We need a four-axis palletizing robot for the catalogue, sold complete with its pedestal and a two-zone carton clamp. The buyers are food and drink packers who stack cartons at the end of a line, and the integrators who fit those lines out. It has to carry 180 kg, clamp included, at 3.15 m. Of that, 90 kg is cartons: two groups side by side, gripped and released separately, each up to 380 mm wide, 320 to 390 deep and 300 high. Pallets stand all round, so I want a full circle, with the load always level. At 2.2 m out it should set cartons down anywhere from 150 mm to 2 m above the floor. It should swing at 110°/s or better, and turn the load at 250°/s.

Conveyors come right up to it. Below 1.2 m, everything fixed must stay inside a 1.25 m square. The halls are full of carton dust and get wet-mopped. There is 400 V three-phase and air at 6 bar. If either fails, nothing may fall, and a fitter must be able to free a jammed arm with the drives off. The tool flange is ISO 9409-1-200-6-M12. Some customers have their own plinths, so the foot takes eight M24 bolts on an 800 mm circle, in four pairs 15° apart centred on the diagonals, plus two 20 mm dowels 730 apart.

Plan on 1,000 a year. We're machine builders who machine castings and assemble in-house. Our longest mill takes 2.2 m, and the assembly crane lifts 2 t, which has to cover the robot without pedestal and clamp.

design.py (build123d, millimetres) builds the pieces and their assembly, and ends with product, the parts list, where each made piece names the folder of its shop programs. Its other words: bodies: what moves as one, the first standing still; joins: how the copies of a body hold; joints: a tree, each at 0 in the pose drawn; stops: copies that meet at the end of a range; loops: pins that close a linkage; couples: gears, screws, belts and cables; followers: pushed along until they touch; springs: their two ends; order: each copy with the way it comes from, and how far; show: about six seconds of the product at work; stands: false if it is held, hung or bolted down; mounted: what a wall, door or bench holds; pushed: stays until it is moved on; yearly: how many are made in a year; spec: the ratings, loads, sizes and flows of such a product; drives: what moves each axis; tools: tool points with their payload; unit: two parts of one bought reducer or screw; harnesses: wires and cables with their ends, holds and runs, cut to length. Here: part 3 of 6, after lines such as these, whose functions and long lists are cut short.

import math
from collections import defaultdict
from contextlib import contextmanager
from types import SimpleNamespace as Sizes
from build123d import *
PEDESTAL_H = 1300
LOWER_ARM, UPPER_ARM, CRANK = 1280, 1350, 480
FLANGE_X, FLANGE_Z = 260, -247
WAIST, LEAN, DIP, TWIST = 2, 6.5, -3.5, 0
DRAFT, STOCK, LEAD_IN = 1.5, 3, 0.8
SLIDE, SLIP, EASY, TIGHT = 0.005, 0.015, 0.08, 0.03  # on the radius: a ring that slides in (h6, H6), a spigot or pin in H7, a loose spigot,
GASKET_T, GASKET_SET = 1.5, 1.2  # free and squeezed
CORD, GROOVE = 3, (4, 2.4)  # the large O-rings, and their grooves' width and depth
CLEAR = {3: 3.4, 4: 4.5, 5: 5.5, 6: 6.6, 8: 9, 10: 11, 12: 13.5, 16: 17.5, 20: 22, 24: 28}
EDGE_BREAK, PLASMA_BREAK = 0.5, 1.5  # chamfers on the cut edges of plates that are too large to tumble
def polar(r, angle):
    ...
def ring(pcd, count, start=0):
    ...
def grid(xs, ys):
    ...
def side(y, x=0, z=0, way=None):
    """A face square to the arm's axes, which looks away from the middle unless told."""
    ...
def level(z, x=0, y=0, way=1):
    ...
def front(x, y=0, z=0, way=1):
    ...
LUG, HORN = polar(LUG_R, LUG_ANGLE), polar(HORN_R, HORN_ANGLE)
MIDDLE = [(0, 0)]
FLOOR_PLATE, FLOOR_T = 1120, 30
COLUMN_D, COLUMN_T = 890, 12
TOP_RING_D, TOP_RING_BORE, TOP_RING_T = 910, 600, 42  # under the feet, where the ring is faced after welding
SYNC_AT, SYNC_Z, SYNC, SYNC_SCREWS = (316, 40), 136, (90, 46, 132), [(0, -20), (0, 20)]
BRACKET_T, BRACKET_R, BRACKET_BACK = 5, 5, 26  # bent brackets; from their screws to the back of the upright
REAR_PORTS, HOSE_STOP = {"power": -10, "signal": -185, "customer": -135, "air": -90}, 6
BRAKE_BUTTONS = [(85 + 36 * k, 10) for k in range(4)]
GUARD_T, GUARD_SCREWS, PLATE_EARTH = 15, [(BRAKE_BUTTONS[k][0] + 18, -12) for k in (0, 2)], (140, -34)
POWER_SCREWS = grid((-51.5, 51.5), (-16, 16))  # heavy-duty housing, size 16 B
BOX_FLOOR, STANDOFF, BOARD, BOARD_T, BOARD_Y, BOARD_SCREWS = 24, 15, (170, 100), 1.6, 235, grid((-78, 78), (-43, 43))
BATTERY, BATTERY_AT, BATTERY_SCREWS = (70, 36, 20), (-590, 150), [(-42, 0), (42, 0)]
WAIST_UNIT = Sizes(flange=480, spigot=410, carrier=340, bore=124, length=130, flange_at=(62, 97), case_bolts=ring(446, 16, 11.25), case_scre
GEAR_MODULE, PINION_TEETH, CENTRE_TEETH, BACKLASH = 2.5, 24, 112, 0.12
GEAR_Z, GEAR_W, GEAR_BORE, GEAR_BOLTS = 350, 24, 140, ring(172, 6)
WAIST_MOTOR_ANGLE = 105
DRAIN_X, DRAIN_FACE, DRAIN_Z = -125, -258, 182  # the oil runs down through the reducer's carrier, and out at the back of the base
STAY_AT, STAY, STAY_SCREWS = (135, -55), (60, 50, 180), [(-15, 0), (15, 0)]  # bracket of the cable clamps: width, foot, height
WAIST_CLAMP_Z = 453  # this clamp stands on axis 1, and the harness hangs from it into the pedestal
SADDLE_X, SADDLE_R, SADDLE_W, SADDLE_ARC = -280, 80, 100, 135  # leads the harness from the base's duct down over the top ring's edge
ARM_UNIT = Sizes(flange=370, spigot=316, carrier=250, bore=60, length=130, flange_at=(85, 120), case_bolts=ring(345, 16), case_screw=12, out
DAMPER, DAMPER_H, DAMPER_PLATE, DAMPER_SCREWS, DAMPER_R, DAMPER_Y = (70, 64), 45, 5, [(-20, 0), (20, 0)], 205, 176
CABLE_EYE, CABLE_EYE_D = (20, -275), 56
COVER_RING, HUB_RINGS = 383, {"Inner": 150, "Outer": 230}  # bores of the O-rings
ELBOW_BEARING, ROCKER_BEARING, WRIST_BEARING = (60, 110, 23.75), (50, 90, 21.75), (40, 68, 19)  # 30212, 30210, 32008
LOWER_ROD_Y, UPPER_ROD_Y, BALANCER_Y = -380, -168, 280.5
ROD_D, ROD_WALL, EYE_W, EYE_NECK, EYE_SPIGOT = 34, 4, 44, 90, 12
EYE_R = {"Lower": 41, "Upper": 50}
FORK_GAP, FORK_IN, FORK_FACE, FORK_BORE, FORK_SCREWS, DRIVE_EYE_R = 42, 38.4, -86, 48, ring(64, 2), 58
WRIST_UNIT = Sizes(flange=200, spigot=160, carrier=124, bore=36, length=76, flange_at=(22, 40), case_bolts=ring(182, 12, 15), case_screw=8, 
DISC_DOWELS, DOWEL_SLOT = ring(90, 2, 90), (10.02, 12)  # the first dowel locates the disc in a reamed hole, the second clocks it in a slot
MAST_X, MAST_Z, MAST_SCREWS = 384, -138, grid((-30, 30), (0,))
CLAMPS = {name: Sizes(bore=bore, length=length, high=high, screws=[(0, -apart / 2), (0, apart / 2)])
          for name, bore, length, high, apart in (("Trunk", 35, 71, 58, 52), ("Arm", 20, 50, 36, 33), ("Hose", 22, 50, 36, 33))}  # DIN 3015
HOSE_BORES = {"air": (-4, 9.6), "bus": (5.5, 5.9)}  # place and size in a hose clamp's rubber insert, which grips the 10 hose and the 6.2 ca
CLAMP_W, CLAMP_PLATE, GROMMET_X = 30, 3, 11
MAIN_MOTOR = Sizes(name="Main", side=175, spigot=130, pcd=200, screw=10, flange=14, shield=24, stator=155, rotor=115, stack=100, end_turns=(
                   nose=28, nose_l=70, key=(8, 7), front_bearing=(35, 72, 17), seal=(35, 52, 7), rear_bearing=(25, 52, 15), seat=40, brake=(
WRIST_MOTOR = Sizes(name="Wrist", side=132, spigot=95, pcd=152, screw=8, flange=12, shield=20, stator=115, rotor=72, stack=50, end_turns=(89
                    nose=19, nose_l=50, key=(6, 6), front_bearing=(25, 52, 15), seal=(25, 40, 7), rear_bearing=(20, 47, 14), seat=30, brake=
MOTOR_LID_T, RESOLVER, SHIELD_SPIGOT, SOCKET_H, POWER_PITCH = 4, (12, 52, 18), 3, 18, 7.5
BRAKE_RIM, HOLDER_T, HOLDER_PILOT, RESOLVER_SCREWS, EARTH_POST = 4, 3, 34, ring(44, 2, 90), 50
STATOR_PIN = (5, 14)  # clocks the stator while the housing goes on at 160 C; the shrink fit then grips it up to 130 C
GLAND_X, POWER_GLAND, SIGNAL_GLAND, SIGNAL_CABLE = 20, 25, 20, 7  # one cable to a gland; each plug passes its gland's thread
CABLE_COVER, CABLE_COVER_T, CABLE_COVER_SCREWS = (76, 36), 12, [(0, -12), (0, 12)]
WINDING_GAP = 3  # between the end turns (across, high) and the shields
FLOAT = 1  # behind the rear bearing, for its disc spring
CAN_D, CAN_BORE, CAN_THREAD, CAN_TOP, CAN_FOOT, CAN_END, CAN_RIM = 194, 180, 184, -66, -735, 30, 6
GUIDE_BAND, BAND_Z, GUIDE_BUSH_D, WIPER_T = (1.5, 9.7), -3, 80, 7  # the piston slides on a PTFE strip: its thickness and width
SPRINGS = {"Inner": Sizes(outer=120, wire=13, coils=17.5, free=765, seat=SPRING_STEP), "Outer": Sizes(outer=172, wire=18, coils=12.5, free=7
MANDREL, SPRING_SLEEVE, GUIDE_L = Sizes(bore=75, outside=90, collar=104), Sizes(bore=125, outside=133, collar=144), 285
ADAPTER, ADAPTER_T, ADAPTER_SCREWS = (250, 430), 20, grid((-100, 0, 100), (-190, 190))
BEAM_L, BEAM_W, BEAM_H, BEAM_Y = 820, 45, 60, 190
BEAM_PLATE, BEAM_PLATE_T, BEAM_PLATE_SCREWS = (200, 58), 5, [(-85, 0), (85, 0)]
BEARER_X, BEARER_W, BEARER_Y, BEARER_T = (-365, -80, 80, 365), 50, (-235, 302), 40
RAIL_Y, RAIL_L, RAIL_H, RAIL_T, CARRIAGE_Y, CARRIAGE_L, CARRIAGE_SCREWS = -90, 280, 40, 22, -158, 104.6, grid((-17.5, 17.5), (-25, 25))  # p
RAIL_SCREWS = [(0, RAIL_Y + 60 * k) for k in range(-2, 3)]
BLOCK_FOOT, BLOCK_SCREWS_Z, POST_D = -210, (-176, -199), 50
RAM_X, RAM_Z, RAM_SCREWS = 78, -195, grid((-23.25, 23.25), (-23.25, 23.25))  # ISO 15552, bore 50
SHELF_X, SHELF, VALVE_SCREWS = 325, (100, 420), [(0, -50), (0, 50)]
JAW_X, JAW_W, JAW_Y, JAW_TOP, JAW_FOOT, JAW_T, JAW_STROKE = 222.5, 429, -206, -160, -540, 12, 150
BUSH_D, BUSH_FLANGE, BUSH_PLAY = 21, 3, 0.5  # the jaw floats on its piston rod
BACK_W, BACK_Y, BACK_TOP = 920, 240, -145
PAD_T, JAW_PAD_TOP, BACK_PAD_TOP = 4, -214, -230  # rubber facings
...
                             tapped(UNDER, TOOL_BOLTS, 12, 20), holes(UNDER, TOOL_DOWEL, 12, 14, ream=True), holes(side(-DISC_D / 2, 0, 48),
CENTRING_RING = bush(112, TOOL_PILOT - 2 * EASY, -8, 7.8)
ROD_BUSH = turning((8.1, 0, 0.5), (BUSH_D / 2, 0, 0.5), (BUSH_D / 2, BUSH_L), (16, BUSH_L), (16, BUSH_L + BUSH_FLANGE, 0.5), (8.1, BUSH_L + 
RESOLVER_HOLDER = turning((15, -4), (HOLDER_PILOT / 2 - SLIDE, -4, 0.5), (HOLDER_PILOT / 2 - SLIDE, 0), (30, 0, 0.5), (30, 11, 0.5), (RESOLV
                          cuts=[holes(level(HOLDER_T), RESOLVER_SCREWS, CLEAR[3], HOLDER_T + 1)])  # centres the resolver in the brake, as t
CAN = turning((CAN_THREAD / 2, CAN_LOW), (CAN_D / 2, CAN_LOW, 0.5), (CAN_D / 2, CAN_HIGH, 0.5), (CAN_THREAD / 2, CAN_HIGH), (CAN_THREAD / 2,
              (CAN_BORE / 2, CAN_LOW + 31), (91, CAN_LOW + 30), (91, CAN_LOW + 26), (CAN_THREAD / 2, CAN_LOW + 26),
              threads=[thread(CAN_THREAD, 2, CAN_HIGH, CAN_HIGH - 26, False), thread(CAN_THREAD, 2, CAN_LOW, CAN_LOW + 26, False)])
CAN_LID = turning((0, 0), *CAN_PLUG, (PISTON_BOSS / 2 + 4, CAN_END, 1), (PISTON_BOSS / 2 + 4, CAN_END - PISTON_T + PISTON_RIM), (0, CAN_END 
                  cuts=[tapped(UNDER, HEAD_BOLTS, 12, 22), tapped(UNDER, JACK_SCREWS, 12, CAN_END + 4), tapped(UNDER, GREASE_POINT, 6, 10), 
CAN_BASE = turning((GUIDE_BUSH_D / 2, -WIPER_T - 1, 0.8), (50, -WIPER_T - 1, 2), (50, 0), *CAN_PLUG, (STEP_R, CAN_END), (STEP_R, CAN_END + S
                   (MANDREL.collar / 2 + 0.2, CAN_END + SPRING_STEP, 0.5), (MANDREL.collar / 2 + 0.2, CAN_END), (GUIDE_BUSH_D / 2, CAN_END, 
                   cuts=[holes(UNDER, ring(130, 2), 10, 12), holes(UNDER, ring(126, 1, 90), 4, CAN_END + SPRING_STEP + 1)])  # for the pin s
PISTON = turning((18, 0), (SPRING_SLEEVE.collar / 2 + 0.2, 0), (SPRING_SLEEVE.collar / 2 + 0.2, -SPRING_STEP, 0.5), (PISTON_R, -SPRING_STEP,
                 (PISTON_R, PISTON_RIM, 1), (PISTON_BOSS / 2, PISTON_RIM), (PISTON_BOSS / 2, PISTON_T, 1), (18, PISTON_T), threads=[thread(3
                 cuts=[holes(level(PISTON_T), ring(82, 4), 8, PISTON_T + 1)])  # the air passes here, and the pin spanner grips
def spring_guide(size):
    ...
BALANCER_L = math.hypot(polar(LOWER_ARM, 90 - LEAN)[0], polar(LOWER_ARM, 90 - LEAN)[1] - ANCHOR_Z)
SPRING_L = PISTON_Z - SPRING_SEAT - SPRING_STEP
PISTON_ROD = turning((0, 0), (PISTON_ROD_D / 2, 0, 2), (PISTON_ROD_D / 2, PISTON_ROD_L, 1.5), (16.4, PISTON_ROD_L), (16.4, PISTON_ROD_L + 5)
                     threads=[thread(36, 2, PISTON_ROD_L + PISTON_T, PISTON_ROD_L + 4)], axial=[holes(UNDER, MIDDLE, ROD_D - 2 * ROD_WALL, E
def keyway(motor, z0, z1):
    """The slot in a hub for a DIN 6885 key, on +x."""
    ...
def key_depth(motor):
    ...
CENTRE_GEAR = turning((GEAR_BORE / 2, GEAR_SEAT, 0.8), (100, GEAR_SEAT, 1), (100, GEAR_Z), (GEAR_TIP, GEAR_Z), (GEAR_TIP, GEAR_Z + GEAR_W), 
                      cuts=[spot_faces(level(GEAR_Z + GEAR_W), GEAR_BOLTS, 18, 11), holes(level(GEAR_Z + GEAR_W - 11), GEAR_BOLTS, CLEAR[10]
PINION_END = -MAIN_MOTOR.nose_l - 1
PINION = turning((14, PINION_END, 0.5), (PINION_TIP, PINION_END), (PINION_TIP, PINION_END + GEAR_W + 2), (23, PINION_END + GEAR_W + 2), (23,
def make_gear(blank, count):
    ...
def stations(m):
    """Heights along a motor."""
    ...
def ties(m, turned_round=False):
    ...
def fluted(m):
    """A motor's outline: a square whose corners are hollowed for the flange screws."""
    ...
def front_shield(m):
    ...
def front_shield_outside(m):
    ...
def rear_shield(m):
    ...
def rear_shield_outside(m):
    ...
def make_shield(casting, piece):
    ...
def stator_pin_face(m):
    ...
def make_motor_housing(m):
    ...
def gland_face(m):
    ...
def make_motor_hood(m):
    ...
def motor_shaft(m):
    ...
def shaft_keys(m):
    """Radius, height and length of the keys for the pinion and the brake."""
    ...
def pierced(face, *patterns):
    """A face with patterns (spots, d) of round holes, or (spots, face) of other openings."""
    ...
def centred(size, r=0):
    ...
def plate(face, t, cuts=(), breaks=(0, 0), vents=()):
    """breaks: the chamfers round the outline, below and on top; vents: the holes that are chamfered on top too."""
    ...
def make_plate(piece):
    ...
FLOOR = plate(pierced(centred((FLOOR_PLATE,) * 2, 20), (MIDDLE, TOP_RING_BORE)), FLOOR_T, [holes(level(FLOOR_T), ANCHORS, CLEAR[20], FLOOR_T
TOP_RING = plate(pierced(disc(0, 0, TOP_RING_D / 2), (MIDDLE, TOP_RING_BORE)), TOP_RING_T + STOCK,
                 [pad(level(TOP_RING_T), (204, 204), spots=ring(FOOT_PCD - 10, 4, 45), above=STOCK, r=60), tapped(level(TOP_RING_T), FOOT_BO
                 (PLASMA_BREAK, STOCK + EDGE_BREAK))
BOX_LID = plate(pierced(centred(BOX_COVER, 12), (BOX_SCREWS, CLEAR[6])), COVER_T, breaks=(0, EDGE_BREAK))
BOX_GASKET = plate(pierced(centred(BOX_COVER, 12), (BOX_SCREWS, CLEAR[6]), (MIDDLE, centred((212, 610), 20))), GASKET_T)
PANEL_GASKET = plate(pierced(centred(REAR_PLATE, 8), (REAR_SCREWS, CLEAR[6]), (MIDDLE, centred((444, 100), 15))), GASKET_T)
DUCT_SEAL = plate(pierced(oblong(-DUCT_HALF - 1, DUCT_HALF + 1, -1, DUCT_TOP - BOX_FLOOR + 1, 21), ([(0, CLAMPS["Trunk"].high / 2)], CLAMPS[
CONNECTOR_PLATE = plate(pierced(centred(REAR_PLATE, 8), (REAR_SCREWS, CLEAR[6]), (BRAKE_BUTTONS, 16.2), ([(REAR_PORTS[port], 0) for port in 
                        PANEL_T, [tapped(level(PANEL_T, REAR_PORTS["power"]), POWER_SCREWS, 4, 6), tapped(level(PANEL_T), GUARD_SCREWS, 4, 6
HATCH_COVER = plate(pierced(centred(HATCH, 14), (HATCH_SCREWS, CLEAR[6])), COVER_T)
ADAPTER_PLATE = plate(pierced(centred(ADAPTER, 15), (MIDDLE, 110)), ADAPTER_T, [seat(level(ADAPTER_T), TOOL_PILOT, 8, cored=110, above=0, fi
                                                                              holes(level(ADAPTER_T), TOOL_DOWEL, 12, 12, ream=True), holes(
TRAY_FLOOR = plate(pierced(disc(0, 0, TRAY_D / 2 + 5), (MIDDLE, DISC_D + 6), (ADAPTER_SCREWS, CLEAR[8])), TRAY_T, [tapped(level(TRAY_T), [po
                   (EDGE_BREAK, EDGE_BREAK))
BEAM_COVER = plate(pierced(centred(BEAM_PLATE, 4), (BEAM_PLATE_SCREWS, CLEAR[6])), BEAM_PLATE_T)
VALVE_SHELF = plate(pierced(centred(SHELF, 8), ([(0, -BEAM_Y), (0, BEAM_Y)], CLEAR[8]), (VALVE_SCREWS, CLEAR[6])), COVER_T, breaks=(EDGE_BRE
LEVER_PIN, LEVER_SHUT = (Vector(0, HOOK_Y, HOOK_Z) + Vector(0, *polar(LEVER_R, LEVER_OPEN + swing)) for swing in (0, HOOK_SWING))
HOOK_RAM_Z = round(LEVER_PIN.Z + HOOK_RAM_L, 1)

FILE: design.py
HANGER_SCREWS, HOOK_BLOCK_SCREWS = [(0, JAW_TOP - 22), (0, JAW_TOP - 44)], (-18, 18)
VENTS = [(VENT_PITCH[0] * k, -242 - VENT_PITCH[1] * (row - k % 2 / 2)) for k in range(-3, 4) for row in range(4 + k % 2) if row or abs(k) == 2]
JAW_PLATE = plate(pierced(oblong(-JAW_W / 2, JAW_W / 2, JAW_FOOT, JAW_TOP, 4), (VENTS, VENT_D), (grid([x - JAW_X for x in BEARER_X[2:]], BLOCK_SCREWS_Z), CLEAR[8]), ([(RAM_X, RAM_Z)], BUSH_D + 3)), JAW_T,
                  [holes(level(JAW_T), HANGER_SCREWS, CLEAR[6], JAW_T + 1), tapped(level(JAW_T), grid(HOOK_BLOCK_X, [HOOK_Z + z for z in HOOK_BLOCK_SCREWS]), 5, JAW_T + 2)], (EDGE_BREAK, EDGE_BREAK), VENTS)
RAMS = [(way * JAW_X + RAM_X, RAM_Z) for way in (-1, 1)]
BACK_PLATE = plate(pierced(oblong(-BACK_W / 2, BACK_W / 2, JAW_FOOT + 8, BACK_TOP, 4), (grid(BEARER_X, BLOCK_SCREWS_Z), CLEAR[8]), (RAMS, 40.5)), JAW_T, [holes(level(JAW_T, *at), RAM_SCREWS, CLEAR[8], JAW_T + 1) for at in RAMS],
                   (EDGE_BREAK, EDGE_BREAK))
JAW_PAD = plate(pierced(oblong(-JAW_W / 2, JAW_W / 2, JAW_FOOT, JAW_PAD_TOP, 4), (VENTS, VENT_D)), PAD_T)
BACK_PAD = plate(oblong(-BACK_W / 2, BACK_W / 2, JAW_FOOT + 8, BACK_PAD_TOP, 4), PAD_T)
HOOK_LEVER = plate(pierced(belt((0, 0, 18), (LEVER_R, 0, 11)), (MIDDLE, HOOK_SHAFT_D + 0.2)), LEVER_T, [holes(level(LEVER_T), [(LEVER_R, 0)], HOOK_PIN, LEVER_T + 2, ream=True)])
THRUST_WASHER = plate(pierced(disc(0, 0, 50), (MIDDLE, FORK_BORE + 0.5)), 3)
CIRCUIT_BOARD = plate(pierced(centred(BOARD), (BOARD_SCREWS, 4.3)), BOARD_T)
GLAND_PLATE = plate(centred(CABLE_COVER, 8), CABLE_COVER_T, [holes(level(CABLE_COVER_T), CABLE_COVER_SCREWS, CLEAR[4], CABLE_COVER_T + 1),
                                                              *[tapped(level(CABLE_COVER_T), [(way * GLAND_X, 0)], size, CABLE_COVER_T + 4, pitch=1.5) for way, size in ((-1, SIGNAL_GLAND), (1, POWER_GLAND))]])
BUTTON_GUARD = plate(pierced(oblong(BRAKE_BUTTONS[0][0] - 22, BRAKE_BUTTONS[-1][0] + 22, -20, 32, 8), (BRAKE_BUTTONS, 24)), GUARD_T, [holes(level(GUARD_T), GUARD_SCREWS, CLEAR[4], GUARD_T + 1)])  # each button lies 8 deep in its own well


def motor_lid(m):
    return plate(pierced(fluted(m), (ties(m, True), CLEAR[m.tie])), MOTOR_LID_T)


def lid_gasket(m):
    return plate(pierced(fluted(m), (ties(m, True), CLEAR[m.tie]), (MIDDLE, m.stator - 2)), GASKET_T)


def bracket(width, foot, height, foot_holes, upright_holes=(), cuts=(), wing=()):
    """An angle of sheet: its foot lies on z = 0 and runs toward +x from the back of the upright, at x = 0. Holes: (spots, d). Wing: corners (y, z) of an arm of the upright."""
    return Sizes(width=width, foot=foot, height=height, foot_holes=foot_holes, upright_holes=upright_holes, cuts=list(cuts), wing=wing)


SYNC_PLATE = bracket(*SYNC, [([(BRACKET_BACK, y) for _, y in SYNC_SCREWS], CLEAR[6])], [([(0, SYNC[2])], 6)])
STAY_CLAMP_Z, WING_Z = STAY[2] - 38, WAIST_CLAMP_Z - STAY_FACE.origin.Z
CABLE_STAY = bracket(*STAY, [([(BRACKET_BACK, x) for x, _ in STAY_SCREWS], CLEAR[8])],
                     [([spot for _, y in CLAMPS["Trunk"].screws for spot in ((0, STAY_CLAMP_Z + y), (y - STAY_AT[0], WING_Z))], CLEAR[6])],
                     wing=[(0, WING_Z - 13), (0, WING_Z + 65), (-STAY_AT[0] - 40, WING_Z + 15, 6), (-STAY_AT[0] - 40, WING_Z - 13, 6)])
MAST_TOP, MAST_CLAMP_Z, MAST_PORT_Z, MAST_PORT_OUT, MAST_PORTS = 215, (180, -95), 40, 31, {"air": -15, "bus": 15}
HOSE_MAST = bracket(110, MAST_TOP - MAST_Z + 20, 50, [([(MAST_TOP - MAST_Z, y) for y, _ in MAST_SCREWS], CLEAR[8])],
                    cuts=[tapped(UNDER, [(MAST_TOP - z, y) for z in MAST_CLAMP_Z for _, y in CLAMPS["Hose"].screws], 6, BRACKET_T + 3)])
SOCKET_BRACKET = bracket(70, MAST_CLAMP_Z[0] - MAST_PORT_Z + 18, 50, [([(MAST_CLAMP_Z[0] - MAST_PORT_Z, y) for _, y in CLAMPS["Hose"].screws], CLEAR[6])], [([(y, MAST_PORT_OUT) for y in MAST_PORTS.values()], 20.2)])


def make_bracket(piece):
    t, r = BRACKET_T, BRACKET_R
    with BuildPart() as part:
        extrude(Plane.XZ * outline((0, 0, r + t), (piece.foot, 0), (piece.foot, t), (t, t, r), (t, piece.height), (0, piece.height)), piece.width / 2, both=True)
        if piece.wing:
            extrude(Plane.YZ * outline(*piece.wing), t, X)
        machine([spot_faces(level(t), spots, d, t) for spots, d in piece.foot_holes] + [spot_faces(front(t), spots, d, t) for spots, d in piece.upright_holes] + piece.cuts)
    return part.part


ROD_VENT = [holes(side(ROD_D / 2, 0, 40), MIDDLE, 4, ROD_WALL + 1)]  # lets the air out as the last eye is welded on
COLUMN_H = PEDESTAL_H - FLOOR_T - TOP_RING_T
SADDLE_Z = STOCK - polar(SADDLE_R - BRACKET_T, SADDLE_ARC)[1]  # its end stands on the top ring


def make_shell(d, t, height, arc=360):
    """A tube, or a rolled strip."""
    with BuildPart() as part:
        revolve(Plane.XZ * oblong(d / 2 - t, d / 2, 0, height), Axis.Z, arc)
    return part.part


# ================================================================ gripper: the tool flange at the origin
BEAM_FOOT = -ADAPTER_T - BEAM_H
BEARER_FOOT = BEAM_FOOT - BEARER_T
POST_Y = BACK_Y + JAW_T + POST_D / 2
POST_SCREWS = [(-13, POST_Y), (13, POST_Y)]
BEAM_FLANK = side(-BEAM_W / 2, 0, BEAM_H / 2)
BEAM_CUTS = [tapped(level(BEAM_H), [(x, 0) for x in (-SHELF_X, -100, 0, 100, SHELF_X)], 8, 18), tapped(UNDER, [(x, 0) for x in BEARER_X], 8, 18), tapped(BEAM_FLANK, BEAM_PLATE_SCREWS, 6, 13)]


def beam_profile():
    w = BEAM_W / 2
    slot = [(w, -4), (w - 3, -4), (w - 3, -8), (w - 12, -8), (w - 12, 8), (w - 3, 8), (w - 3, 4), (w, 4)]
    right = [(w, 0, 2), *[(x, z + at) for at in (15, 45) for x, z in slot], (w, BEAM_H, 2)]
    return outline(*right, *[(-c[0], *c[1:]) for c in right[::-1]])


def make_beam():
    with BuildPart() as part:
        extrude(Plane.YZ * beam_profile(), BEAM_L / 2, both=True)
        machine(BEAM_CUTS)
    return part.part


def block(xs, ys, zs, *cuts):
    return Sizes(low=(xs[0], ys[0], zs[0]), high=(xs[1], ys[1], zs[1]), cuts=list(cuts))


def flipped(spots):
    return [(x, -y) for x, y in spots]


WIDE, JAW_FACE = (-BEARER_W / 2, BEARER_W / 2), JAW_Y - JAW_T
BEARER_UNDER, BEARER_SCREWS = level(BEARER_FOOT, way=-1), [(0, -BEAM_Y), (0, BEAM_Y)]
BEARER = block(WIDE, BEARER_Y, (BEARER_FOOT, BEAM_FOOT), spot_faces(BEARER_UNDER, BEARER_SCREWS, 15, 9), holes(BEARER_UNDER, BEARER_SCREWS + flipped(POST_SCREWS), CLEAR[8], BEARER_T + 0.3), tapped(BEARER_UNDER, flipped(RAIL_SCREWS), 6, 15))
BLOCK_UNDER = level(BLOCK_FOOT, 0, CARRIAGE_Y, -1)
JAW_BLOCK = block(WIDE, (JAW_Y, JAW_Y + 90), (BLOCK_FOOT, BEARER_FOOT - RAIL_H), spot_faces(BLOCK_UNDER, CARRIAGE_SCREWS, 11, 17), holes(BLOCK_UNDER.offset(-17), CARRIAGE_SCREWS, CLEAR[6], 33.3),
                  tapped(side(JAW_Y), [(0, z) for z in BLOCK_SCREWS_Z], 8, 16))
POST = block(WIDE, (POST_Y - POST_D / 2, POST_Y + POST_D / 2), (BLOCK_FOOT, BEARER_FOOT), tapped(level(BEARER_FOOT), POST_SCREWS, 8, 18), tapped(side(BACK_Y + JAW_T, way=-1), [(0, z) for z in BLOCK_SCREWS_Z], 8, 16))
HOOK_BLOCK = block((-HOOK_BLOCK_W / 2, HOOK_BLOCK_W / 2), (JAW_FACE - 38, JAW_FACE), (HOOK_Z - 25, HOOK_Z + 25), holes(front(HOOK_BLOCK_W / 2, HOOK_Y, HOOK_Z), MIDDLE, HOOK_SHAFT_D + 0.2, HOOK_BLOCK_W + 0.5, flat=True),
                   holes(side(JAW_FACE - 38, 0, HOOK_Z), [(0, z) for z in HOOK_BLOCK_SCREWS], CLEAR[5], 38.3))
HANGER_DEPTH, HANGER_FOOT = 60, 16
HANGER_FRONT = side(JAW_FACE - HANGER_DEPTH, 0, HOOK_RAM_Z)
HANGER = block((-15, 15), (JAW_FACE - HANGER_DEPTH, JAW_FACE), (HOOK_RAM_Z - 55, HOOK_RAM_Z + 15), tapped(side(JAW_FACE, way=1), flipped(HANGER_SCREWS), 6, HANGER_FOOT + 1),
               holes(front(15, LEVER_PIN.Y, HOOK_RAM_Z), MIDDLE, HOOK_PIN, 30.5, flat=True, ream=True),
               pad(HANGER_FRONT, (56, 54), HANGER_DEPTH - HANGER_FOOT, [(0, -42)], above=0), pad(HANGER_FRONT, (16.4, 48), 34, above=0, r=6))  # a step clears the cylinder, and a slot takes its eye
HOOK_SHAFT_L = 2 * HOOK_X[-1] + 30
HOOK_SHAFT_CUTS = [tapped(side(-HOOK_SHAFT_D / 2), [(x, 0) for x in HOOK_X], HOOK_D, HOOK_SHAFT_D + 3)]


def make_block(piece):
    with BuildPart() as part:
        with Locations(piece.low):
            Box(*(Vector(piece.high) - Vector(piece.low)), align=Align.MIN)
        machine(piece.cuts)
    return part.part


def make_hook_shaft():
    with BuildPart() as part:
        extrude(Plane.YZ * disc(0, 0, HOOK_SHAFT_D / 2), HOOK_SHAFT_L / 2, both=True)
        machine(HOOK_SHAFT_CUTS)
    return part.part


def make_hook():
    with BuildPart() as part:
        with BuildLine(Plane.YZ) as path:
            FilletPolyline((8, 0), (-HOOK_ARM, 0), (-HOOK_ARM, -HOOK_TIP), radius=HOOK_BEND)
        sweep(side(8) * disc(0, 0, HOOK_D / 2), path.line)
    return part.part


# ================================================================ one function a piece, where a family shares its code
def make_floor_plate():
    return make_plate(FLOOR)


def make_column():
    return make_shell(COLUMN_D, COLUMN_T, COLUMN_H)


def make_top_ring():
    return make_plate(TOP_RING)


def make_cable_saddle():
    return make_shell(2 * SADDLE_R, BRACKET_T, SADDLE_W, SADDLE_ARC)

def make_lower_rod_eye():
    return make_eye(EYE_R["Lower"])


def make_upper_rod_eye():
    return make_eye(EYE_R["Upper"])


def make_lower_rod_tube():
    return make_shell(ROD_D, ROD_WALL, LOWER_ARM - 2 * EYE_NECK)


def make_upper_rod_tube():
    with BuildPart() as part:
        add(make_shell(ROD_D, ROD_WALL, UPPER_ARM - 2 * EYE_NECK))
        machine(ROD_VENT)
    return part.part


def make_cable_sleeve():
    return turned(CABLE_SLEEVE)


def make_elbow_shaft():
    return turned(ELBOW_SHAFT)


def make_setting_nut():
    return turned(SETTING_NUT)


def make_stop_pin():
    return turned(STOP_PIN)


def make_elbow_cap():
    return turned(ELBOW_CAP)


def make_journal_spacer():
    return turned(JOURNAL_SPACER)


def make_rod_pin():
    return turned(ROD_PIN)


def make_anchor_pin():
    return turned(ANCHOR_PIN)


def make_pin_cover():
    return turned(PIN_COVER)


def make_fork_pin():
    return turned(FORK_PIN)


def make_fork_sleeve():
    return turned(FORK_SLEEVE)


def make_wrist_shaft():
    return turned(WRIST_SHAFT)


def make_wrist_sleeve():
    return turned(WRIST_SLEEVE)


def make_turning_disc():
    return turned(TURNING_DISC)


def make_centring_ring():
    return turned(CENTRING_RING)


def make_can():
    return turned(CAN)


def make_can_lid():
    return turned(CAN_LID)


def make_can_base():
    return turned(CAN_BASE)


def make_piston():
    return turned(PISTON)


def make_piston_rod():
    return turned(PISTON_ROD)


def make_centre_gear():
    return make_gear(CENTRE_GEAR, CENTRE_TEETH)


def make_waist_pinion():
    return make_gear(PINION, PINION_TEETH)


def make_main_motor_front_shield():
    return make_shield(front_shield_outside(MAIN_MOTOR), front_shield(MAIN_MOTOR))


def make_main_motor_rear_shield():
    return make_shield(rear_shield_outside(MAIN_MOTOR), rear_shield(MAIN_MOTOR))


def make_main_motor_housing():
    return make_motor_housing(MAIN_MOTOR)


def make_main_motor_hood():
    return make_motor_hood(MAIN_MOTOR)


def make_main_motor_lid():
    return make_plate(motor_lid(MAIN_MOTOR))


def make_main_motor_shaft():
    return turned(motor_shaft(MAIN_MOTOR))


def make_wrist_motor_front_shield():
    return make_shield(front_shield_outside(WRIST_MOTOR), front_shield(WRIST_MOTOR))


def make_wrist_motor_rear_shield():
    return make_shield(rear_shield_outside(WRIST_MOTOR), rear_shield(WRIST_MOTOR))


def make_wrist_motor_housing():
    return make_motor_housing(WRIST_MOTOR)


def make_wrist_motor_hood():
    return make_motor_hood(WRIST_MOTOR)


def make_wrist_motor_lid():
    return make_plate(motor_lid(WRIST_MOTOR))


def make_wrist_motor_shaft():
    return turned(motor_shaft(WRIST_MOTOR))


def make_resolver_holder():
    return turned(RESOLVER_HOLDER)


def make_cable_cover():
    return make_plate(GLAND_PLATE)


def make_button_guard():
    return make_plate(BUTTON_GUARD)


def make_socket_bracket():
    return make_bracket(SOCKET_BRACKET)


def make_box_cover():
    return make_plate(BOX_LID)


def make_box_gasket():
    return make_plate(BOX_GASKET)


def make_connector_plate():
    return make_plate(CONNECTOR_PLATE)


def make_hatch_cover():
    return make_plate(HATCH_COVER)


def make_sync_plate():
    return make_bracket(SYNC_PLATE)


def make_cable_stay():
    return make_bracket(CABLE_STAY)


def make_hose_mast():
    return make_bracket(HOSE_MAST)


def make_measurement_board():
    return make_plate(CIRCUIT_BOARD)


def make_brake_board():
    return make_plate(CIRCUIT_BOARD)


def make_outer_spring():
    return make_shell(SPRINGS["Outer"].outer, SPRINGS["Outer"].wire, SPRING_L)


def make_inner_spring():
    return make_shell(SPRINGS["Inner"].outer, SPRINGS["Inner"].wire, SPRING_L)


def make_spring_mandrel():
    return turned(spring_guide(MANDREL))


def make_spring_sleeve():
    return turned(spring_guide(SPRING_SLEEVE))


def make_adapter_plate():
    return make_plate(ADAPTER_PLATE)


def make_beam_plate():
    return make_plate(BEAM_COVER)


def make_bearer():
    return make_block(BEARER)


def make_rod_bush():
    return turned(ROD_BUSH)


def make_jaw_block():
    return make_block(JAW_BLOCK)


def make_post():
    return make_block(POST)


def make_jaw_plate():
    return make_plate(JAW_PLATE)


def make_back_plate():
    return make_plate(BACK_PLATE)


def make_hook_bearing():
    return make_block(HOOK_BLOCK)


def make_cylinder_hanger():
    return make_block(HANGER)


def make_hook_lever():
    return make_plate(HOOK_LEVER)


def make_tray_floor():
    return make_plate(TRAY_FLOOR)


def make_tray_band():
    return make_shell(TRAY_D, TRAY_T, TRAY_H, TRAY_ARC[1] - TRAY_ARC[0])


def make_valve_shelf():
    return make_plate(VALVE_SHELF)


def make_thrust_washer():
    return make_plate(THRUST_WASHER)


def make_panel_gasket():
    return make_plate(PANEL_GASKET)


def make_duct_seal():
    return make_plate(DUCT_SEAL)


def make_main_lid_gasket():
    return make_plate(lid_gasket(MAIN_MOTOR))


def make_wrist_lid_gasket():
    return make_plate(lid_gasket(WRIST_MOTOR))


def make_jaw_pad():
    return make_plate(JAW_PAD)


def make_back_pad():
    return make_plate(BACK_PAD)


# ================================================================ bought parts
def hexagon(across_flats):
    return outline(*ring(across_flats / math.cos(math.pi / 6), 6))


def hoop(bore, outside, z0, z1):
    return spun([(bore / 2, z0), (outside / 2, z0), (outside / 2, z1), (bore / 2, z1)])


def bought_part(solids, openings=(), cuts=()):
    with BuildPart() as part:
        add(solids)
        if openings:
            add(openings, mode=Mode.SUBTRACT)
        machine(cuts)
    return part.part


def tapped_holes(cuts):
    """The threads of a bought unit, for the parts list."""
    return [{"male": False, "d": cut.thread, "pitch": cut.pitch, "from": list(cut.plane.from_local_coords(spot)), "to": list(cut.plane.from_local_coords((*spot, -cut.length)))} for cut in cuts if cut.kind == "hole" and cut.thread for spot in cut.spots]


HEADS = {3: (5.5, 2.5), 4: (7, 3), 5: (8.5, 4), 6: (10, 5), 8: (13, 6), 10: (16, 8), 12: (18, 10), 16: (24, 14), 20: (30, 17), 24: (36, 19)}  # head or spanner size, key


def make_screw(standard, d, length):
    head, key = HEADS[d]
    if standard == "ISO4026":
        return bought_part([spun(half_section((0, -length), (d / 2, -length, 0.05 * d), (d / 2, 0), (0, 0)))], [prism(hexagon(d / 2), -0.9 * d, 0)])
    high = {"ISO4762": d, "ISO7380": 0.55 * d, "ISO4017": 0.625 * d}[standard]
    shank = [(0, -length), (0.45 * d, -length), (d / 2, 0.05 * d - length), (d / 2, 0)]
    if standard == "ISO4017":
        return bought_part([spun([*shank, (0, 0)]), prism(hexagon(head), 0, high)])
    crown = [(head / 2, 0), (head / 2, 0.9 * d), (0.44 * head, d)] if standard == "ISO4762" else [(0.875 * d, 0), (0.875 * d, 0.12 * d), (0.7 * d, 0.4 * d), (0.46 * d, high)]
    return bought_part([spun([*shank, *crown, (0, high)])], [prism(hexagon(key if standard == "ISO4762" else 0.625 * d), 0.45 * high, high)])


def make_nut(d, across_flats, height):
    return bought_part([prism(hexagon(across_flats), 0, height)], [rod(Plane.XY, d, 0, height)])


def make_lock_nut(d, across_flats, height, collar):
    return bought_part([prism(hexagon(across_flats), 0, height), rod(Plane.XY, across_flats - 2, height, collar)], [rod(Plane.XY, d, 0, collar)])


def make_disc_spring(bore, outside, t=0.6):
    """As fitted; free, it stands 1.5 high."""
    return spun([(outside / 2, 0), (outside / 2, t), (bore / 2 + 1, FLOAT), (bore / 2, FLOAT), (bore / 2, FLOAT - t), (outside / 2 - 1, 0)])


def make_ring_nut(d, outside, height):
    return bought_part([hoop(d, outside, 0, height)], [Rot(0, 0, 90 * k) * prism(oblong(outside / 2 - 2.5, outside, -3, 3), 0, height) for k in range(4)])


def make_race(size, outer):
    """One ring of a bearing on z = 0; the rolling elements go with the outer one."""
    bore, outside, width = size
    split = bore + 0.32 * (outside - bore)
    return hoop(split + 0.08, outside, 0, width) if outer else hoop(bore, split, 0, width)


TAPERS = {
    ELBOW_BEARING: Sizes(cone=22, cup=19, corners=(2, 1.5), roller=11.8, count=19, angle=14.931, lean=13.126, apex=-170.172, reach=187.151),
    ROCKER_BEARING: Sizes(cone=20, cup=17, corners=(1.5, 1.5), roller=9.4, count=20, angle=15.996, lean=14.12, apex=-127.99, reach=143.474),
    WRIST_BEARING: Sizes(cone=19, cup=14.5, corners=(1, 1), roller=6.6, count=22, angle=13.856, lean=12.358, apex=-114.304, reach=126.157),
}


def make_cup(size):
    t, standing = TAPERS[size], (Align.CENTER, Align.CENTER, Align.MIN)
    slope = math.tan(math.radians(t.angle))
    with BuildPart() as part:
        Cylinder(size[1] / 2, t.cup, align=standing)
        fillet(part.edges().filter_by(GeomType.CIRCLE).sort_by(Axis.Z)[0], t.corners[1])
        Cone(0.04 - t.apex * slope, 0.04 + (t.cup - t.apex) * slope, t.cup, align=standing, mode=Mode.SUBTRACT)
    return part.part


def make_cone(size):
    """The inner ring of a taper roller bearing, with its rollers and cage."""
    t, (bore, outside, width) = TAPERS[size], size
    half = math.radians(t.angle - t.lean)
    slope, long = math.tan(math.radians(t.lean) - half), 0.68 * t.cone
    low, high = width - 0.87 * t.cone, width - 0.19 * t.cone
    r_low, r_high = ((z - t.apex) * slope + 0.05 for z in (low, high))
    cage, flare = (bore + outside) / 4 + 0.2 * t.roller, 0.41 * t.cone * math.tan(math.radians(t.lean))
    with BuildPart() as part:
        with Locations((0, 0, (low + high) / 2)):
            Cone(cage - flare, cage + flare, 0.82 * t.cone)
            Cone(cage - flare - 0.12 * t.roller, cage + flare - 0.12 * t.roller, 0.82 * t.cone, mode=Mode.SUBTRACT)
        with Locations(*[Rot(0, 0, 360 * k / t.count) * Pos(0, 0, t.apex) * Rot(0, t.lean, 0) * Pos(0, 0, t.reach) for k in range(t.count)]):
            Cone((t.reach - long / 2) * math.tan(half), (t.reach + long / 2) * math.tan(half), long)
        with BuildSketch(Plane.XZ):
            Polygon((bore / 2, width - t.cone), (r_low + 0.12 * t.roller, width - t.cone), (r_low + 0.12 * t.roller, low), (r_low, low), (r_high, high),
                    (r_high + 0.35 * t.roller, high), (r_high + 0.35 * t.roller, width), (bore / 2, width), align=None)
        revolve(axis=Axis.Z)
        fillet(part.edges().filter_by(GeomType.CIRCLE).group_by(Axis.Z)[-1].sort_by(SortBy.RADIUS)[0], t.corners[0])
    return part.part


def make_seal(bore, outside, width):
    r, big = bore / 2, outside / 2
    return spun([(r, 0), (r + 1.5, 0), (r + 2.5, width - 2), (big - 2, width - 2), (big - 2, 0), (big, 0), (big, width), (r + 1, width), (r, 2)])


def make_o_ring(bore, cord):
    return Solid.make_torus((bore + cord) / 2, cord / 2)


def make_guide_band():
    return make_shell(CAN_BORE - 0.1, GUIDE_BAND[0] - 0.05, GUIDE_BAND[1], 355)


def make_grease_nipple():
    return bought_part([rod(Plane.XY, 6, -5.5, 0), prism(hexagon(7), 0, 3), spun([(0, 3), (2.2, 3), (2.2, 5.5), (3.4, 7.5, 1.5), (2, 10), (0, 10)])])


def make_oil_plug(height):
    return bought_part([rod(Plane.XY, 20, -12, 0), rod(Plane.XY, 27, 0, 3), prism(hexagon(22), 3, height)], [prism(hexagon(10), 1, height)])


def main_bearing(unit):
    """A reducer's two angular-contact bearings: their size, and where they stand."""
    width = round(unit.length / 6)
    return (unit.carrier - 4, round(unit.carrier + 0.62 * (unit.spigot - unit.carrier)), width), (20, unit.length - width - 4)


def make_reducer_case(unit):
    (low, high), (size, places) = unit.flange_at, main_bearing(unit)
    pilot = unit.spigot / 2 - SLIP
    case = spun(half_section((unit.carrier / 2 + 1, 14), (pilot, 14, 1), (pilot, low), (unit.flange / 2, low), (unit.flange / 2, high), (pilot, high), (pilot, unit.length, 1), (unit.carrier / 2 + 1, unit.length)))
    groove = hoop(unit.spigot - 2 * GROOVE[1], unit.spigot, unit.ring_at - GROOVE[0] / 2, unit.ring_at + GROOVE[0] / 2)
    return bought_part([case], [groove, *[rod(Plane.XY, size[1], z, z + size[2]) for z in places]], [spot_faces(level(high), unit.case_bolts, CLEAR[unit.case_screw], high - low)])


CARRIER_CUTS = {
    "Waist": [tapped(UNDER, WAIST_UNIT.out_bolts, 16, 32), holes(UNDER, [(100, 0)], 12, 22), holes(UNDER, [(DRAIN_X, 0)], 10, WAIST_UNIT.length)],
    "Arm": [spot_faces(level(ARM_UNIT.length), ARM_UNIT.out_bolts, CLEAR[16], ARM_UNIT.length)],
    "Wrist": [tapped(UNDER, WRIST_UNIT.out_bolts, 12, 23), holes(UNDER, DISC_DOWELS, 10, 15), tapped(UNDER, MIDDLE, 20, 15, pitch=1.5), holes(UNDER, MIDDLE, 12, 40)],
}
HOLLOW_INPUT_CUTS = [tapped(level(WAIST_UNIT.length), GEAR_BOLTS, 10, 20)]


def make_carrier(name, unit):
    """A reducer's output, with the cycloid discs and their eccentric shafts inside."""
    solids = [rod(Plane.XY, unit.carrier, 0, unit.length - (name == "Waist")), rod(Plane.XY, unit.spigot - 24, 0, 13)]
    (bore, outside, width), places = main_bearing(unit)
    seats = [hoop(bore, outside, z, z + width) for z in places]
    if name == "Waist":
        return bought_part(solids, [*seats, rod(Plane.XY, unit.bore, 0, unit.length), rod(Plane.XY, 202.06, 80, unit.length), rod(Plane.XY, 222.06, 84.97, 105.03)], CARRIER_CUTS[name])
    pilot = [rod(Plane.XY, unit.pilot - 2 * SLIP, -6, 0)] if name == "Arm" else []
    grooves = [hoop(d + CORD - GROOVE[0], d + CORD + GROOVE[0], 0, GROOVE[1]) for d in HUB_RINGS.values() if name == "Arm"]
    return bought_part(solids + pilot, [*seats, *grooves, rod(Plane.XY, unit.bore, unit.length * 0.45, unit.length)], CARRIER_CUTS[name])


def make_hollow_input():
    top = WAIST_UNIT.length
    return bought_part([hoop(WAIST_UNIT.bore + 2, 202, 80, top), hoop(200, 222, 85, 105), hoop(WAIST_UNIT.bore + 2, GEAR_BORE - 2 * SLIP, top, top + 8)], cuts=HOLLOW_INPUT_CUTS)


def make_input_gear(m, unit):
    end = -m.nose_l - 9
    return bought_part([rod(Plane.XY, unit.bore - 2, end, -12)], [rod(Plane.XY, m.nose, -m.nose_l - 1, 0), keyway(m, -m.nose_l - 1, 0), rod(Plane.XY, CLEAR[m.screw - 2], end, 0)])


def make_stator(m):
    low, (across, turns), (pin, reach) = stations(m).rotor, m.end_turns, STATOR_PIN
    notch = prism(oblong(-pin / 2, pin / 2, -m.side / 2, reach + 0.5 - m.side / 2), low, low + m.stack)
    return bought_part([hoop(m.rotor + 2, m.stator, low, low + m.stack), hoop(m.rotor + 2 * WINDING_GAP, across, low - turns, low + m.stack + turns)], [notch])


def make_rotor(m):
    return hoop(m.seat + 0.06, m.rotor, stations(m).rotor, stations(m).rotor + m.stack)


def make_dowel(d, length, edge=None):
    return spun(half_section((0, 0), (d / 2, 0, edge or d / 10), (d / 2, length, edge or d / 10), (0, length)))


def make_damper():
    top = level(DAMPER_H)
    return bought_part([prism(centred(DAMPER, 6), 0, DAMPER_PLATE), slab(centred(DAMPER, 6), DAMPER_PLATE, DAMPER_H, 3, 2)], cuts=[spot_faces(top, DAMPER_SCREWS, 12, DAMPER_H - DAMPER_PLATE), spot_faces(top, DAMPER_SCREWS, CLEAR[6], DAMPER_H)])


def standoff_cuts(length):
    return [tapped(level(length), MIDDLE, 4, 9)]


def make_standoff(length):
    return bought_part([prism(hexagon(7), 0, length), rod(Plane.XY, 4, -8, 0)], cuts=standoff_cuts(length))


def make_e_clip():
    return bought_part([hoop(8, 16, 0, 1)], [prism(oblong(0, 9, -3.45, 3.45), 0, 1)])


def make_key(m):
    return prism(centred((m.key[0], 25), m.key[0] / 2 - 0.01), 0, m.key[1])


def brake_cuts(m):
    top = level(m.brake[1])
    return [spot_faces(top, ring(m.brake_pcd, 3, 30), CLEAR[m.tie], m.brake[1]), tapped(top, RESOLVER_SCREWS, 3, 9)]


def make_brake_body(m):
    return bought_part([hoop(HOLDER_PILOT, m.brake[0], 0, m.brake[1])], [rod(Plane.XY, m.brake_bore + 16, 0, 33), rod(Plane.XY, m.brake_pcd - 12, 7, 16)], brake_cuts(m))


def make_brake_disc(m):
    return bought_part([hoop(m.brake_bore, m.brake_bore + 14, 0, 32), hoop(m.brake_bore, m.brake_pcd - 14, 7.1, 15.9)], [Pos((m.brake_bore - m.nose) / 2, 0) * keyway(m, 0, 32)])


def make_resolver_stator():
    return bought_part([hoop(29, RESOLVER[1], 0, RESOLVER[2])], cuts=[spot_faces(level(RESOLVER[2]), RESOLVER_SCREWS, CLEAR[3], RESOLVER[2])])


def make_motor_socket():
    mouths = [prism(oblong(x - 9.5, x + 9.5, -9, 2.5), 2.2, SOCKET_H - 2.2) for x in (-GLAND_X, GLAND_X)]
    return bought_part([prism(oblong(-GLAND_X - 12, GLAND_X + 12, -9, 9), 0, SOCKET_H), prism(centred((12, RESOLVER[1])), 0, 4)], mouths, [spot_faces(level(4), RESOLVER_SCREWS, CLEAR[3], 4)])


def make_earth_screw(d):
    """A socket screw with a captive serrated washer."""
    return bought_part([Pos(0, 0, 1) * make_screw("ISO4762", d, d + 3), rod(Plane.XY, 2 * d - 1, 0, 1)])


def make_gland(d, bore):
    return bought_part([rod(Plane.XY, d, -CABLE_COVER_T, 0), prism(hexagon(d + 4), 0, 5), spun([(0, 5), (d / 2 + 1, 5), (d / 2 + 1, 20, 3), (0, 20)])], [rod(Plane.XY, bore, -CABLE_COVER_T, 20)])


def clamp_nuts(size):
    return [tapped(level(size.high + CLAMP_PLATE), size.screws, 6, 9)]


def make_cable_clamp(size, nuts=False):
    """The two halves of a DIN 3015 clamp under their cover plate, or under a plate with two nuts; the cables run along x."""
    top = size.high + CLAMP_PLATE
    cuts = [spot_faces(UNDER, size.screws, CLEAR[6], top - 9), *clamp_nuts(size)] if nuts else [spot_faces(UNDER, size.screws, CLEAR[6], top)]
    return bought_part([prism(centred((CLAMP_W, size.length), 3), 0, top)], [rod(front(0, 0, size.high / 2), size.bore, -20, 20)], cuts)


def make_clamp_insert():
    """Drawn free: the clamp's halves squeeze it."""
    middle, bore, half = front(0, 0, CLAMPS["Hose"].high / 2), CLAMPS["Hose"].bore, CLAMP_W / 2
    return bought_part([rod(middle, bore + 0.6, -half, half), *[rod(middle, bore + 4, z, z + 2) for z in (-half - 2, half)]], [Pos(0, y) * rod(middle, d, -20, 20) for y, d in HOSE_BORES.values()])


def make_grommet():
    bores = [spun([(0, 0), (d / 2 + 3, 0), (d / 2, 4), (d / 2, 22), (d / 2 + 3, 26), (0, 26)], level(0, way * GROMMET_X)) for way, d in ((1, MAIN_MOTOR.cable), (-1, SIGNAL_CABLE))]
    return bought_part([rod(Plane.XY, CABLE_EYE_D + 0.6, 0, 26)], bores)


def make_power_socket():
    return bought_part([prism(centred((113, 43), 4), 0, 4), prism(centred((93, 43), 4), 4, 28), prism(centred((84, 34), 3), -22, 0)], [prism(centred((84, 34), 3), 14, 28)], [spot_faces(level(4), POWER_SCREWS, CLEAR[4], 4)])

def make_panel_part(d, head, mouth, twin=False):
    """A socket or button with a threaded barrel through the plate; the mouth lies round the contact insert, and a twin has one at each end."""
    mouths = [hoop(mouth - 2, mouth + 2, *ends) for ends in ((5, head), (-20, -9))[: 1 + twin] if mouth]
    return bought_part([rod(Plane.XY, d, -20, 0), rod(Plane.XY, d + 6, 0, 3), rod(Plane.XY, d - 3, 3, head)], mouths)


def make_air_coupling():
    return bought_part([make_panel_part(20, 20, 0)], [rod(Plane.XY, 6, -20, 20), rod(Plane.XY, 10.4, HOSE_STOP, 20), rod(Plane.XY, 10.4, -20, -HOSE_STOP)])


CARRIAGE_CUTS = [tapped(level(BEARER_FOOT - RAIL_H, 0, CARRIAGE_Y, -1), CARRIAGE_SCREWS, 6, 8)]
COLLAR_CUTS = [tapped(front(COLLAR[0] / 2, 0, COLLAR[1] / 2), MIDDLE, 6, 7)]
RAM_CUTS = [tapped(UNDER, RAM_SCREWS, 8, 16)]
VALVE_CUTS = [tapped(UNDER, VALVE_SCREWS, 6, 12)]
RAM_L, RAM_REACH, VALVE = 106 + JAW_STROKE, BACK_Y - JAW_Y - BUSH_FLANGE - BUSH_PLAY, (80, 150, 46)


def rail_profile(play=0):
    right = [(11.5 + play, 0), (11.5 + play, -8), (8.3 + play, -10.5), (8.3 + play, -14), (11.5 + play, -16.5), (11.5 + play, -RAIL_T - play)]
    return Pos(0, BEARER_FOOT) * outline(*right, *[(-x, z) for x, z in right[::-1]])


def make_rail():
    top = level(BEARER_FOOT - RAIL_T, way=-1)
    return bought_part([cheek(rail_profile(), RAIL_Y - RAIL_L / 2, RAIL_Y + RAIL_L / 2, draft=0)], cuts=[spot_faces(top, flipped(RAIL_SCREWS), 11, 9), spot_faces(top, flipped(RAIL_SCREWS), 7, RAIL_T)])


def make_carriage():
    ends = CARRIAGE_Y - CARRIAGE_L / 2, CARRIAGE_Y + CARRIAGE_L / 2
    return bought_part([prism(oblong(-24, 24, *ends), BEARER_FOOT - RAIL_H, BEARER_FOOT - 5.5)], [cheek(rail_profile(0.03), *ends, draft=0)], CARRIAGE_CUTS)


def make_ram_body():
    caps = [prism(centred((64, 64), 6), z, z + 33) for z in (0, RAM_L - 33)]
    fittings = [rod(side(30, 0, z), 12, 0, 2 + FITTING_L) for z in RAM_PORTS] + [prism(oblong(-3, 3, 29, 36), RAM_L - 80, RAM_L - 50)]  # and the reed switch
    return bought_part([*caps, *fittings, prism(centred((60, 60), 14), 33, RAM_L - 33), rod(Plane.XY, 40, -4, RAM_L + 28)], [rod(Plane.XY, 50, 40, 65 + JAW_STROKE), rod(Plane.XY, 20.06, 40, RAM_L + 28)], RAM_CUTS)


def make_ram_rod():
    return bought_part([rod(Plane.XY, 49.94, 40 + JAW_STROKE, 65 + JAW_STROKE), rod(Plane.XY, 20, 65 + JAW_STROKE, RAM_REACH), rod(Plane.XY, 16, RAM_REACH, RAM_REACH + 42)])


def make_hook_ram_body():
    """Its rear eye is at the origin, and its rod points down."""
    cap = -75 - HOOK_RAM_STROKE
    solids = [prism(belt((0, 0, 13), (0, -20, 13)), -8, 8, Plane.YZ), rod(Plane.XY, 46, -43, -20), rod(Plane.XY, 41.6, cap, -43), rod(Plane.XY, 46, cap - 22, cap), rod(Plane.XY, 32, cap - 38, cap - 22)]
    solids += [rod(front(21, 0, z), 12, 0, 2 + FITTING_L) for z in HOOK_RAM_PORTS]
    return bought_part(solids, [rod(front(0), HOOK_PIN + 0.05, -9, 9), rod(Plane.XY, 40, -70 - HOOK_RAM_STROKE, -47.6), rod(Plane.XY, 14.06, cap - 38, -50)])


def make_hook_ram_rod():
    solids = [rod(Plane.XY, 39.94, -70, -48), rod(Plane.XY, 14, 40 - HOOK_RAM_L, -70), prism(centred((20, 20), 2), -HOOK_RAM_L - 12, 46 - HOOK_RAM_L)]
    return bought_part(solids, [prism(centred((LEVER_T + 0.6, 22)), -HOOK_RAM_L - 13, 34 - HOOK_RAM_L), rod(front(0, 0, -HOOK_RAM_L), HOOK_PIN + 0.05, -11, 11)])


def make_set_collar():
    return bought_part([hoop(HOOK_SHAFT_D + 0.04, COLLAR[0], 0, COLLAR[1])], cuts=COLLAR_CUTS)


def make_clevis_pin(grip):
    r = HOOK_PIN / 2 - SLIP
    return spun([(0, 3), (8, 3), (8, 0), (r, 0), (r, -grip), (4, -grip), (4, -grip - 1.05), (r, -grip - 1.05), (r, -grip - 4), (0, -grip - 4)])


def make_valve():
    spools = [prism(oblong(x - 9, x + 9, -60, 30, 2), VALVE[2] - 14, VALVE[2]) for x in (-12, 12)]
    ends = [rod(side(way * VALVE[1] / 2, x, VALVE_PORT_Z[0]), d, 0, FITTING_L) for way in (-1, 1) for x, d in ((20, 17), (-20, 12))]
    ports = [rod(front(way * VALVE[0] / 2, y, VALVE_PORT_Z[1], way), 12 if y else 8, 0, FITTING_L) for way in (-1, 1) for y in (-VALVE_PORT_Y, 0, VALVE_PORT_Y)]
    return bought_part([prism(centred(VALVE[:2], 4), 0, VALVE[2] - 14), prism(oblong(-40, 40, 36, 75, 4), 0, VALVE[2]), *spools, *ends, *ports], cuts=VALVE_CUTS)


def make_battery():
    return bought_part([prism(centred(BATTERY[:2], 4), 0, BATTERY[2]), prism(centred((96, 14), 3), 0, 2)], cuts=[spot_faces(level(2), BATTERY_SCREWS, CLEAR[4], 2)])


# ================================================================ where the links stand
AT_LUG, AT_HORN, AT_CRANK_PIN = Pos(LUG[0], 0, LUG[1]), Pos(HORN[0], 0, HORN[1]), Pos(-CRANK, 0, 0)
HERE = Location()
FOOT = Pos(0, 0, PEDESTAL_H)
TURN = FOOT * Rot(0, 0, WAIST)
SHOULDER = TURN * AT_SHOULDER
LOWER = SHOULDER * Rot(0, LEAN, 0)
THROW = SHOULDER * Rot(0, DIP, 0)
ELBOW = LOWER * Pos(0, 0, LOWER_ARM) * Rot(0, -LEAN, 0)
UPPER = ELBOW * Rot(0, DIP, 0)
WRIST = UPPER * Pos(UPPER_ARM, 0, 0) * Rot(0, -DIP, 0)
TOOL = WRIST * Pos(FLANGE_X, 0, FLANGE_Z) * Rot(0, 0, TWIST)
DRIVE = THROW * AT_CRANK_PIN * Rot(0, LEAN - DIP, 0)
BALANCER = ELBOW * Pos(0, BALANCER_Y, 0) * Rot(0, math.degrees(math.asin(polar(LOWER_ARM, 90 - LEAN)[0] / BALANCER_L)), 0)
IN_MESH = Rot(0, 0, WAIST_MOTOR_ANGLE - 180 / CENTRE_TEETH)  # a gap of the centre gear faces the pinion
FLIP, UP, DOWN = Rot(180, 0, 0), Z, (0, 0, -1)


def point(frame, *at):
    return [round(v, 4) for v in (frame * Pos(*at) if at else frame).position]


def toward(frame, way):
    return [round(v, 7) for v in (frame * Pos(*way)).position - frame.position]


def on(frame, plane, spots=None, rise=0):
    """The place of a link's face, or the places of spots on it."""
    place = frame * plane.location * Pos(0, 0, rise)
    return place if spots is None else [place * Pos(*spot) for spot in spots]


# ================================================================ assembly, step by step
PLACES, BODIES, JOINS, STEPS, MOTORS, CLAMPED = defaultdict(list), defaultdict(list, ground=[]), [], [[]], {}, {}


def copy_of(piece, body, place):
    PLACES[piece].append(place)
    BODIES[body].append(f"{piece}-{len(PLACES[piece])}")
    return BODIES[body][-1]


def put(names, place, way=UP, travel=200, then=None):
    """One step: the copies come from that way in the place's own frame; then: a second move, on the way out."""
    moves = {"path": [toward(place, Vector(way) * travel), toward(place, then)]} if then else {"from": toward(place, way), "travel": travel}
    STEPS[-1].append({"put": names, **moves} if STEPS[-1] else {"put": names})
    return names


def fit(piece, body, places, way=UP, travel=200, then=None, **joins):
    """Fits copies of a piece in one step; press="Base-1" and the like name their joins."""
    places = places if isinstance(places, list) else [places]
    names = put([copy_of(piece, body, place) for place in places], places[0], way, travel, then)
    JOINS.extend([name, other, kind] for name in names for kind, other in joins.items())
    return names[0]


def screws(size, length, body, places, kind="Screw", travel=0):
    """Class 10.9, and 12.9 on the reducers and rod pins; all but those of the covers go in with thread locker."""
    return fit(f"{kind} M{size}x{length}", body, places, travel=travel or length + 10)


@contextmanager
def group(name, place, way=UP, travel=400):
    STEPS.append([])
    yield
    steps = STEPS.pop()
    STEPS[-1].append({"group": name, "steps": steps})
    put([f"@{name}"], place, way, travel)


def bearing(name, place, outer_body, inner_body, housing, way=UP):
    rings = put([copy_of(f"{name} outer ring", outer_body, place), copy_of(f"{name} inner ring", inner_body, place)], place, way)
    JOINS.extend([[rings[0], housing, "press"]] if housing else [])
    return rings[1]


def fit_reducer(name, unit, place, case_body, carrier_body, way):
    names = [copy_of(f"{name} reducer case", case_body, place), copy_of(f"{name} reducer carrier", carrier_body[0], place * Rot(0, 0, carrier_body[1]))]
    for z in main_bearing(unit)[1]:
        names += [copy_of(f"{name} main bearing {race} ring", body, place * Pos(0, 0, z)) for race, body in (("outer", case_body), ("inner", carrier_body[0]))]
    names += [copy_of("Waist reducer input", "centre gear", place * IN_MESH)] if name == "Waist" else []
    with group(names[0].lower().replace(" case-", " "), place, way, 300):
        put(names, place)
        fit(f"{name} reducer O-ring", case_body, place * Pos(0, 0, unit.ring_at), -Vector(way), 100)
        for which in HUB_RINGS if name == "Arm" else ():
            fit(f"{which} hub O-ring", carrier_body[0], place * Pos(0, 0, GROOVE[1] / 2), DOWN, 20)


def fit_motor(axis, m, body, place):
    """Builds a servo motor on the bench, with its pinion, and bolts it on."""
    at, rotor, kind = stations(m), f"rotor {axis}", m.name
    high = lambda z: place * Pos(0, 0, z)
    key_at = [on(place, front(r, 0, z), rise=-key_depth(m)) for r, z, _ in shaft_keys(m)]
    with group(f"motor {axis}", place, travel=120):
        shield = fit(f"{kind} motor front shield", body, place)
        fit(f"{kind} motor seal", body, high(1 - m.seal[2]), DOWN, press=shield)  # its lip and open side face the gear oil
        fit(f"{kind} motor O-ring", body, high(-3.05), DOWN)
        with group(f"rotor {axis}", place):
            shaft = fit(f"{kind} motor shaft", rotor, place)
            magnets = fit(f"{kind} rotor", rotor, place, glue=shaft)
            for end, z, way in (("front", m.shield + SHIELD_SPIGOT - m.front_bearing[2], DOWN), ("rear", at.rear - SHIELD_SPIGOT, UP)):
                JOINS.append([bearing(f"{kind} {end} bearing", high(z), body, rotor, None, way), shaft, "press"])
        JOINS.append([shield.replace("motor front shield", "front bearing outer ring"), shield, "press"])
        with group(f"stator {axis}", place):
            housing = fit(f"{kind} motor housing", body, place)
            stator = fit(f"{kind} stator", body, place, press=housing)
            fit("Dowel 5x14", body, on(place, stator_pin_face(m), rise=-STATOR_PIN[1]), travel=20, press=housing)
        fit(f"{kind} disc spring", body, high(at.rear - SHIELD_SPIGOT + m.rear_bearing[2]))
        fit(f"{kind} motor rear shield", body, place)  # shields, housing and hood meet on flange sealant
        screws(m.tie, m.tie_l, body, on(place, level(at.hood - m.tie - 1), ties(m, True)))
        fit(f"{kind} key", rotor, key_at[1], travel=20, press=shaft)
        brake = put([copy_of(f"{kind} brake body", body, high(at.brake)), copy_of(f"{kind} brake disc", rotor, high(at.brake))], place)[0]
        screws(m.tie, m.brake[1] + 12, body, on(place, level(at.holder), ring(m.brake_pcd, 3, 30)))
        fit("Earth post", body, on(place, level(at.rim, *at.earth)))
        earth = fit("Earth screw 4", body, on(place, level(at.rim + EARTH_POST, *at.earth)))
        fit("Resolver holder", body, high(at.holder))
        fit("Resolver rotor", rotor, high(at.resolver), glue=shaft)  # retaining compound
        resolver = fit("Resolver stator", body, high(at.resolver))
        socket = fit("Motor socket", body, high(at.socket))
        screws(3, 30, body, on(place, level(at.socket + 4), RESOLVER_SCREWS))
        fit(f"{kind} motor hood", body, place)
        screws(m.tie, m.hood_l, body, on(place, level(at.lid - m.tie - 1), ties(m)))
        fit("Cable cover", body, on(place, gland_face(m)), travel=20)  # on bare metal, with sealant round its rim; it comes off with the cables and their plugs
        screws(4, 20, body, on(place, gland_face(m), CABLE_COVER_SCREWS, CABLE_COVER_T))
        glands = [fit(name, body, on(place, gland_face(m), [(way * GLAND_X, 0)], CABLE_COVER_T), travel=20) for name, way in ((f"{kind} power gland", 1), ("Signal gland", -1))]
        fit(f"{kind} key", rotor, key_at[0], travel=20, press=shaft)
        if axis == 1:
            fit("Waist pinion", rotor, place, DOWN)
            fit("Pinion washer", rotor, high(PINION_END) * FLIP)
            screws(8, 20, rotor, high(PINION_END - 3) * FLIP)
        else:
            fit("Wrist reducer input gear" if axis == 4 else "Arm reducer input gear", rotor, place, DOWN)
            screws(m.screw - 2, 25, rotor, high(-m.nose_l - 9) * FLIP)
    screws(m.screw, 30 if m is MAIN_MOTOR else 25, body, on(place, level(m.flange), ring(m.pcd, 4, 45)))
    MOTORS[axis] = Sizes(sizes=m, place=place, body=body, stator=stator, rotor=magnets, brake=brake, resolver=resolver, socket=socket, glands=glands, earth=earth)
